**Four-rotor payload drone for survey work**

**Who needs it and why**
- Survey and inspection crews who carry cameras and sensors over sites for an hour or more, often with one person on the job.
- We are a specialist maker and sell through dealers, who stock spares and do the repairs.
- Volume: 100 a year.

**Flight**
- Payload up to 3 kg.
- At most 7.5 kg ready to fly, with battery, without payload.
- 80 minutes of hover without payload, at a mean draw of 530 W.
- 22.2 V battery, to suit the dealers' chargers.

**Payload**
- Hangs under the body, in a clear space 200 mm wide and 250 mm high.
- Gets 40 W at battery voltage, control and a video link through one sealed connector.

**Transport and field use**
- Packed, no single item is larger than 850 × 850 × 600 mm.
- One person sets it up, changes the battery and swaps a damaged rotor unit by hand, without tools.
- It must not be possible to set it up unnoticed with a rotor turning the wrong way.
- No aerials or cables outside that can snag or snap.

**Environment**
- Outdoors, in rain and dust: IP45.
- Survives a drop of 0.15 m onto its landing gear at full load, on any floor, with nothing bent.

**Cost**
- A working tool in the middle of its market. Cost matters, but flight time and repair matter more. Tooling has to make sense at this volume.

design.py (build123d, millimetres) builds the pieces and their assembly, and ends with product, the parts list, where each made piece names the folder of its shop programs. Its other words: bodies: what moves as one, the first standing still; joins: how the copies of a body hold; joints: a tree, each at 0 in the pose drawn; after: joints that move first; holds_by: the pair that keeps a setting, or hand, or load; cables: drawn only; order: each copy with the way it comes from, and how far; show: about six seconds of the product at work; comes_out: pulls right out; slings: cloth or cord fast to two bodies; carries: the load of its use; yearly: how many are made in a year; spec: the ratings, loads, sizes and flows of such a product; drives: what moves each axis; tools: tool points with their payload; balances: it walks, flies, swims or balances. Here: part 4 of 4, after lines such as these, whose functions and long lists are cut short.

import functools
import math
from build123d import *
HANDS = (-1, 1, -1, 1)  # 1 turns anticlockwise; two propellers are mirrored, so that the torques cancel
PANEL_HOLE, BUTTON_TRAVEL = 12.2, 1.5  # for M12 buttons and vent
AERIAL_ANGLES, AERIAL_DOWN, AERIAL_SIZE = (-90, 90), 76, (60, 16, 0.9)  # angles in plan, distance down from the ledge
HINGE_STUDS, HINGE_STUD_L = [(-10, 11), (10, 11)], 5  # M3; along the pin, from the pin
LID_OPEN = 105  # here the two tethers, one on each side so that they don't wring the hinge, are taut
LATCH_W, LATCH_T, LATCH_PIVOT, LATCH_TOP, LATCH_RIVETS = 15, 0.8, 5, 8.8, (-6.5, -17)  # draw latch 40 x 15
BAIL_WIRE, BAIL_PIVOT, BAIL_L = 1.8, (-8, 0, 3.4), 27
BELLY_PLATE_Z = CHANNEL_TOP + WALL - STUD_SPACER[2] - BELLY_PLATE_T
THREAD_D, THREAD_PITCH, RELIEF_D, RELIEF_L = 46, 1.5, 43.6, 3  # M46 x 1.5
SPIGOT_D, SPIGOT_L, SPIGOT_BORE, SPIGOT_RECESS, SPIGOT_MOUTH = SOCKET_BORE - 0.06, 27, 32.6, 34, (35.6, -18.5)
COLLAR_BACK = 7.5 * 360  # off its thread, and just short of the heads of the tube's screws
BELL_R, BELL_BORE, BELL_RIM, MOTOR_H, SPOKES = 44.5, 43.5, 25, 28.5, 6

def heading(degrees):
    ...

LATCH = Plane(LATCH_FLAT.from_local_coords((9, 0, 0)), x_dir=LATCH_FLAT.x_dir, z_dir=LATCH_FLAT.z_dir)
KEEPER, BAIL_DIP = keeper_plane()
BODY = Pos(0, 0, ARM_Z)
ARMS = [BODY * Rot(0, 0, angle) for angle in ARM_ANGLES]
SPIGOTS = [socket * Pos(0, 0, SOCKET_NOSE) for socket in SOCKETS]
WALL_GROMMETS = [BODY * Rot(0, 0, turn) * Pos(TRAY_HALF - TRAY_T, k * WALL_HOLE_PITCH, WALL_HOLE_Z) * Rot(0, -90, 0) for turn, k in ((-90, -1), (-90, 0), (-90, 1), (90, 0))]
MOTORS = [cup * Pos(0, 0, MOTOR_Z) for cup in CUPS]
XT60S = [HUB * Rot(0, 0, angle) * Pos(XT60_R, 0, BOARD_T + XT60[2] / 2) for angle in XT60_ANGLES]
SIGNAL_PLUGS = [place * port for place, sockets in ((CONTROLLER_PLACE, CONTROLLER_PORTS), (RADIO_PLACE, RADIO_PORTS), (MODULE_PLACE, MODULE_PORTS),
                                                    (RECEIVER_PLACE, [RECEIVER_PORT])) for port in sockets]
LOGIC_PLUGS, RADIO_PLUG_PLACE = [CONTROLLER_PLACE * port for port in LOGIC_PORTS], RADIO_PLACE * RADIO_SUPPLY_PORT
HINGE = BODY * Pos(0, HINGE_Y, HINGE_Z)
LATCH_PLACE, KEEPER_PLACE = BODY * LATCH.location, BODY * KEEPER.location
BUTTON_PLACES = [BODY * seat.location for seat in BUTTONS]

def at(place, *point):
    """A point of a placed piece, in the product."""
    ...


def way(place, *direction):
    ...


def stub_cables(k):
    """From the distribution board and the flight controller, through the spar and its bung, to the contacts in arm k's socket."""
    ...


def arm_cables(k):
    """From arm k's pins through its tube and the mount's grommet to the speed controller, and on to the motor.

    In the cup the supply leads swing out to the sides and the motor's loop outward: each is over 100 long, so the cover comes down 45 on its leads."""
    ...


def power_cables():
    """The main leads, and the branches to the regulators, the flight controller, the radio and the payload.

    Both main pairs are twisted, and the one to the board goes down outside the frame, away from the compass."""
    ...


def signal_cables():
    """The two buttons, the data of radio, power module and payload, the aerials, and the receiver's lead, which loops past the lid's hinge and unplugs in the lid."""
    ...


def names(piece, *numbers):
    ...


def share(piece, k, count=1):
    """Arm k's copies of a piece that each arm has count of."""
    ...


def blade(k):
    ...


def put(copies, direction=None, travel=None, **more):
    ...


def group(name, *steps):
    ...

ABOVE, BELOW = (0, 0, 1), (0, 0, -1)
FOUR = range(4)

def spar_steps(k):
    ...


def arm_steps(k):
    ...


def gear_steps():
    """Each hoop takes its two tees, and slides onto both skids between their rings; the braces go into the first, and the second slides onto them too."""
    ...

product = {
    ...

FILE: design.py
    "joints": [
        *[{"name": f"rotor {k + 1}", "type": "hinge", "on": f"arm {k + 1}", "moves": f"rotor {k + 1}", "at": at(MOTORS[k], 0, 0, MOTOR_H / 2), "axis": ABOVE} for k in FOUR],
        # A collar is a union nut: it leaves the socket's thread after seven turns and comes away with its arm, captive between the spigot's flange and the tube's screws.
        *[{"name": f"collar {k + 1}", "type": "screw", "on": f"arm {k + 1}", "moves": f"collar {k + 1}", "at": at(SPIGOTS[k]), "axis": way(ARMS[k], 1, 0, 0),
           "pitch": THREAD_PITCH, "range": [0, COLLAR_BACK], "comes_out": True} for k in FOUR],
        *[{"name": f"arm {k + 1}", "type": "slide", "on": "frame", "moves": f"arm {k + 1}", "at": at(SPIGOTS[k]), "axis": way(ARMS[k], 1, 0, 0),
           "range": [0, SPIGOT_L], "comes_out": True, "after": {f"collar {k + 1}": COLLAR_BACK}, "holds_by": [f"Arm collar-{k + 1}", f"Arm spigot-{k + 1}"]} for k in FOUR],
        # Shut, the seal holds the lever 2 mm past dead centre; lifted, it lets the bail out by 13 mm, which frees it, and then the lid.
        # The three move in turn, and swing by hand once open; each one's range is given with the others out of its way
        {"name": "latch", "type": "hinge", "on": "frame", "moves": "latch lever", "at": at(LATCH_PLACE, 0, 0, LATCH_PIVOT), "axis": way(LATCH_PLACE, 0, 1, 0),
         "range": [0, 115], "after": {"bail": 90}, "holds_by": "hand"},
        {"name": "bail", "type": "hinge", "on": "latch lever", "moves": "latch bail", "at": at(LATCH_PLACE, *BAIL_PIVOT), "axis": way(LATCH_PLACE, 0, -1, 0),
         "range": [0, 90], "after": {"lid": 30}, "holds_by": "hand"},
        {"name": "lid", "type": "hinge", "on": "frame", "moves": "lid", "at": at(HINGE), "axis": [1, 0, 0],
         "range": [0, LID_OPEN], "after": {"latch": 60, "bail": 90}, "holds_by": "hand"},
        *[{"name": name, "type": "slide", "on": "frame", "moves": name, "at": at(place, 0, 0, 1.5), "axis": way(place, 0, 0, -1), "range": [0, BUTTON_TRAVEL]}
          for name, place in zip(("power button", "safety button"), BUTTON_PLACES)],
    ],
    "slings": [[tether, "frame", "lid"] for tether in names("Lid tether", 1, 2)],
    # Direct drive: 25 A at 0.071 N m/A give 1.8 N m, 2500 rpm and about 46 N of thrust at each rotor.
    # Hover takes 0.73 N m empty and 1.0 with the full payload; the propeller's wash cools the motor through the open cup.
    "drives": [{"joint": f"rotor {k + 1}", "by": [f"Motor stator-{k + 1}", f"Motor bell-{k + 1}"], "rated": 1.1, "peak": 1.8, "speed": 15000} for k in FOUR],
    "tools": [{"on": "Belly plate-1", "at": at(BODY, 0, 0, BELLY_PLATE_Z), "payload_kg": 3}],

    # Supply rails
    #   22.2 V main, 27 A in hover, 44 A with the payload, 100 A at the peak: fused battery, XT90-S plug, power module, XT90 plug, 8 AWG pair, distribution board.
    #     The module's main switch cuts all that follows, the drives and the arms' contacts too, when the latching power button is shut; a broken button lead leaves it on.
    #   22.2 V to each arm, 25 A at the peak: XT60, 14 AWG pair, 4 mm contacts, four-pole plug, speed controller, three-pole plug, three 16 AWG phases, motor.
    #   22.2 V in four branches of 22 AWG, each with a fuse and a plug of its own on the distribution board:
    #     regulator 1 and regulator 2, 0.5 A each; the radio, 0.4 A; the payload socket, 2 A on two pins a pole.
    #   5 V twice, 2 A each: the two regulator boards, each to its own input of the flight controller.
    # Signals at the flight controller, on 26 AWG pairs and screened 28 AWG
    #   four throttle pairs, through the 2 mm contacts to the speed controllers; the motors are sensorless and have no brakes;
    #   the safety button, which holds all four throttles at zero; the power module's current and voltage;
    #   the satellite receiver, past the hinge; the radio, with a coaxial lead to each aerial;
    #   the payload socket's control and trigger; its video goes straight to the radio.
    "cables": [*[cable for k in FOUR for cable in stub_cables(k) + arm_cables(k)], *power_cables(), *signal_cables()],
    # The receiver's lead is plugged in under the deck before that is fitted, and at its upper end last.
    # The order shows the lid shut; in the shop it is opened to plug in that lead, tie the tethers, rivet the latch and set the keeper, and the battery goes in last
    "order": [
        put("Body shell-1"), put("Upper shell-1", ABOVE, 10), put(names("Seam tape", 1, 2, 3, 4), in_place="poured"),
        *[put(f"Aerial-{n}", path=[heading(angle) * -90, (0, 0, 110)]) for n, angle in enumerate(AERIAL_ANGLES, 1)],
        put(names("Stud pad", 1, 2, 3, 4), ABOVE, 100), put(names("Stud grommet", 1, 2, 3, 4), BELOW, 10),
        put("Vent-1", BELOW, 15), put("Panel nut-1", ABOVE, 110), put("Payload socket-1", BELOW, 25), put("Payload socket nut-1", ABOVE, 110), put("Payload cap-1", BELOW, 10),
        *[step for k, place in enumerate(BUTTON_PLACES) for step in (
            put([f"Push button-{k + 1}", f"Push button cap-{k + 1}"], way(place, 0, 0, 1), 30), put(f"Panel nut-{k + 2}", path=[way(place, 0, 0, -55), (0, 0, 70)]))],
        group("tray", put("Frame tray-1"),
              *[put(share("Flange nut", k, 2), path=[(0, 0, -4), heading(90 * k) * -20, (0, 0, 12)]) for k in FOUR],
              put([*names("Foot nut", 1, 2, 3, 4), *names("Distribution board post", 1, 2, 3, 4), *names("Regulator post", 1, 2, 3, 4)], BELOW, 18),
              *[put(f"Wall grommet-{n}", path=[way(place, 0, 0, 20), (0, 0, 45)]) for n, place in enumerate(WALL_GROMMETS, 1)], put(names("Cable clip", 2, 3), ABOVE, 50)),
        put("@tray", ABOVE, 100),
        *[put(f"Spar block-{k + 1}", path=[(0, 0, 14), way(ARMS[k], -14, 0, 0), (0, 0, 85)]) for k in FOUR],
        put(names("Foot screw", *range(1, 9)), ABOVE, 100), put(names("Gear stud", 1, 2, 3, 4), ABOVE, 140), put(names("Stud spacer", 1, 2, 3, 4), BELOW, 45),
        *[step for k in FOUR for step in spar_steps(k)],
        group("distribution", put("Distribution board-1"), put([*names("Arm lead socket", 1, 2, 3, 4), *names("Board plug", 1, 2, 3, 4)], ABOVE, 10)),
        put("@distribution", ABOVE, 100),
        *[step for n in (1, 2) for step in (group(f"regulator {n}", put(f"Regulator board-{n}"), put([f"Board plug-{n + 4}", f"Regulator outlet plug-{n}"], ABOVE, 10)),
                                            put(f"@regulator {n}", ABOVE, 100))],
        put(names("Board screw", *range(1, 9)), ABOVE, 100),
        put(names("Damping pad", 1, 2), ABOVE, 105), put(["Flight controller-1", "Radio unit-1"], ABOVE, 100),
        *[put(plug, path=[way(place, 0, 5.5, 0), (0, 0, 95)]) for plug, place in (
            *zip(names("Signal plug", *range(1, 12)), SIGNAL_PLUGS), *zip(names("Logic supply plug", 1, 2), LOGIC_PLUGS), ("Radio supply plug-1", RADIO_PLUG_PLACE))],
        *[put(f"Arm lead plug-{k + 1}", path=[way(XT60S[k], 9, 0, 0), (0, 0, 90)]) for k in FOUR],
        group("deck", put("Battery deck-1"), put(["Battery pad-1", "Power module-1"], ABOVE, 35), put(names("Stop pad", 1, 2), ABOVE, 25)),
        put("@deck", ABOVE, 65), put([*names("Ear screw", *range(1, 9)), *names("Flange screw", *range(1, 9))], ABOVE, 70),
        put(names("Signal plug", 12, 13), path=[(0, 6, 0), (0, 0, 60)]), put("Main lead plug-1", path=[(12, 0, 0), (0, 0, 60)]),
        put("Battery-1", ABOVE, 60), put(names("Battery strap", 1, 2), in_place="threaded"), put("Battery plug-1", path=[(-12, 0, 0), (0, 0, 80)]),
        put(["Hinge lower leaf-1", "Hinge upper leaf-1"], ABOVE, 10), put(names("Hinge nut", 1, 2), path=[(0, 0, -HINGE_STUD_L), (0, 25, 0), (0, 0, 25)]),
        group("ring", put("Lid ring-1"), put("Lid gasket-1", BELOW, 5)), put("@ring", ABOVE, 30), put(names("Hinge nut", 3, 4), ABOVE, 8),
        group("dome", put("Lid-1"), put("Latch keeper-1", KEEPER.z_dir, 5), put(names("Keeper screw", 1, 2), KEEPER.z_dir, 10),
              *[put(names(piece, 1, 2), -KEEPER.z_dir, 10) for piece in ("Keeper washer", "Keeper nut")], put("Cable clip-1", BELOW, 45),
              put(["Receiver bracket-1", *names("Tether anchor", 1, 2)], BELOW, 80), put("Satellite receiver-1", BELOW, 70),
              put("Signal plug-14", path=[(0, -6, 0), (0, 0, -65)])),
        put("@dome", ABOVE, 30), put(names("Lid tether", 1, 2), in_place="tied"),
        put(["Latch base-1", "Latch lever-1", "Latch bail-1"], path=[LATCH.x_dir * 2.5, LATCH.z_dir * 15]), put(names("Latch rivet", 1, 2), LATCH.z_dir, 15),
        *gear_steps(),
        *[step for k in FOUR for step in arm_steps(k)],
        put([blade(k) for k in FOUR], ABOVE, 20), put(names("Propeller plate", 1, 2, 3, 4), ABOVE, 10), put(names("Propeller screw", *range(1, 17)), ABOVE, 20),
    ],
    "show": [
        *[{"move": {button: travel}, "seconds": 0.2} for button in ("power button", "safety button") for travel in (BUTTON_TRAVEL, 0)],
        {"move": {f"rotor {k + 1}": HANDS[k] * 360 for k in FOUR}, "seconds": 1.5},
        {"move": {f"rotor {k + 1}": HANDS[k] * 2880 for k in FOUR}, "seconds": 4, "steady": True},
    ],
    "carries": [{"on": ["Belly plate-1"], "newtons": 30}],
    # With plastic skins over a frame it weighs 7.52 kg, and 7.7 with its wiring; it hovers about 71 minutes at 600 W
    "spec": {"grams": 7500, "volts": 22.2, "watts": 530, "run_hours": 1.33, "ip": 45, "use": "aircraft, outdoor", "rpm": 1700,
             "loads": [{"on": "Motor mount-2", "newtons": 46, "way": ABOVE, "at": at(MOTORS[1])}]},
}
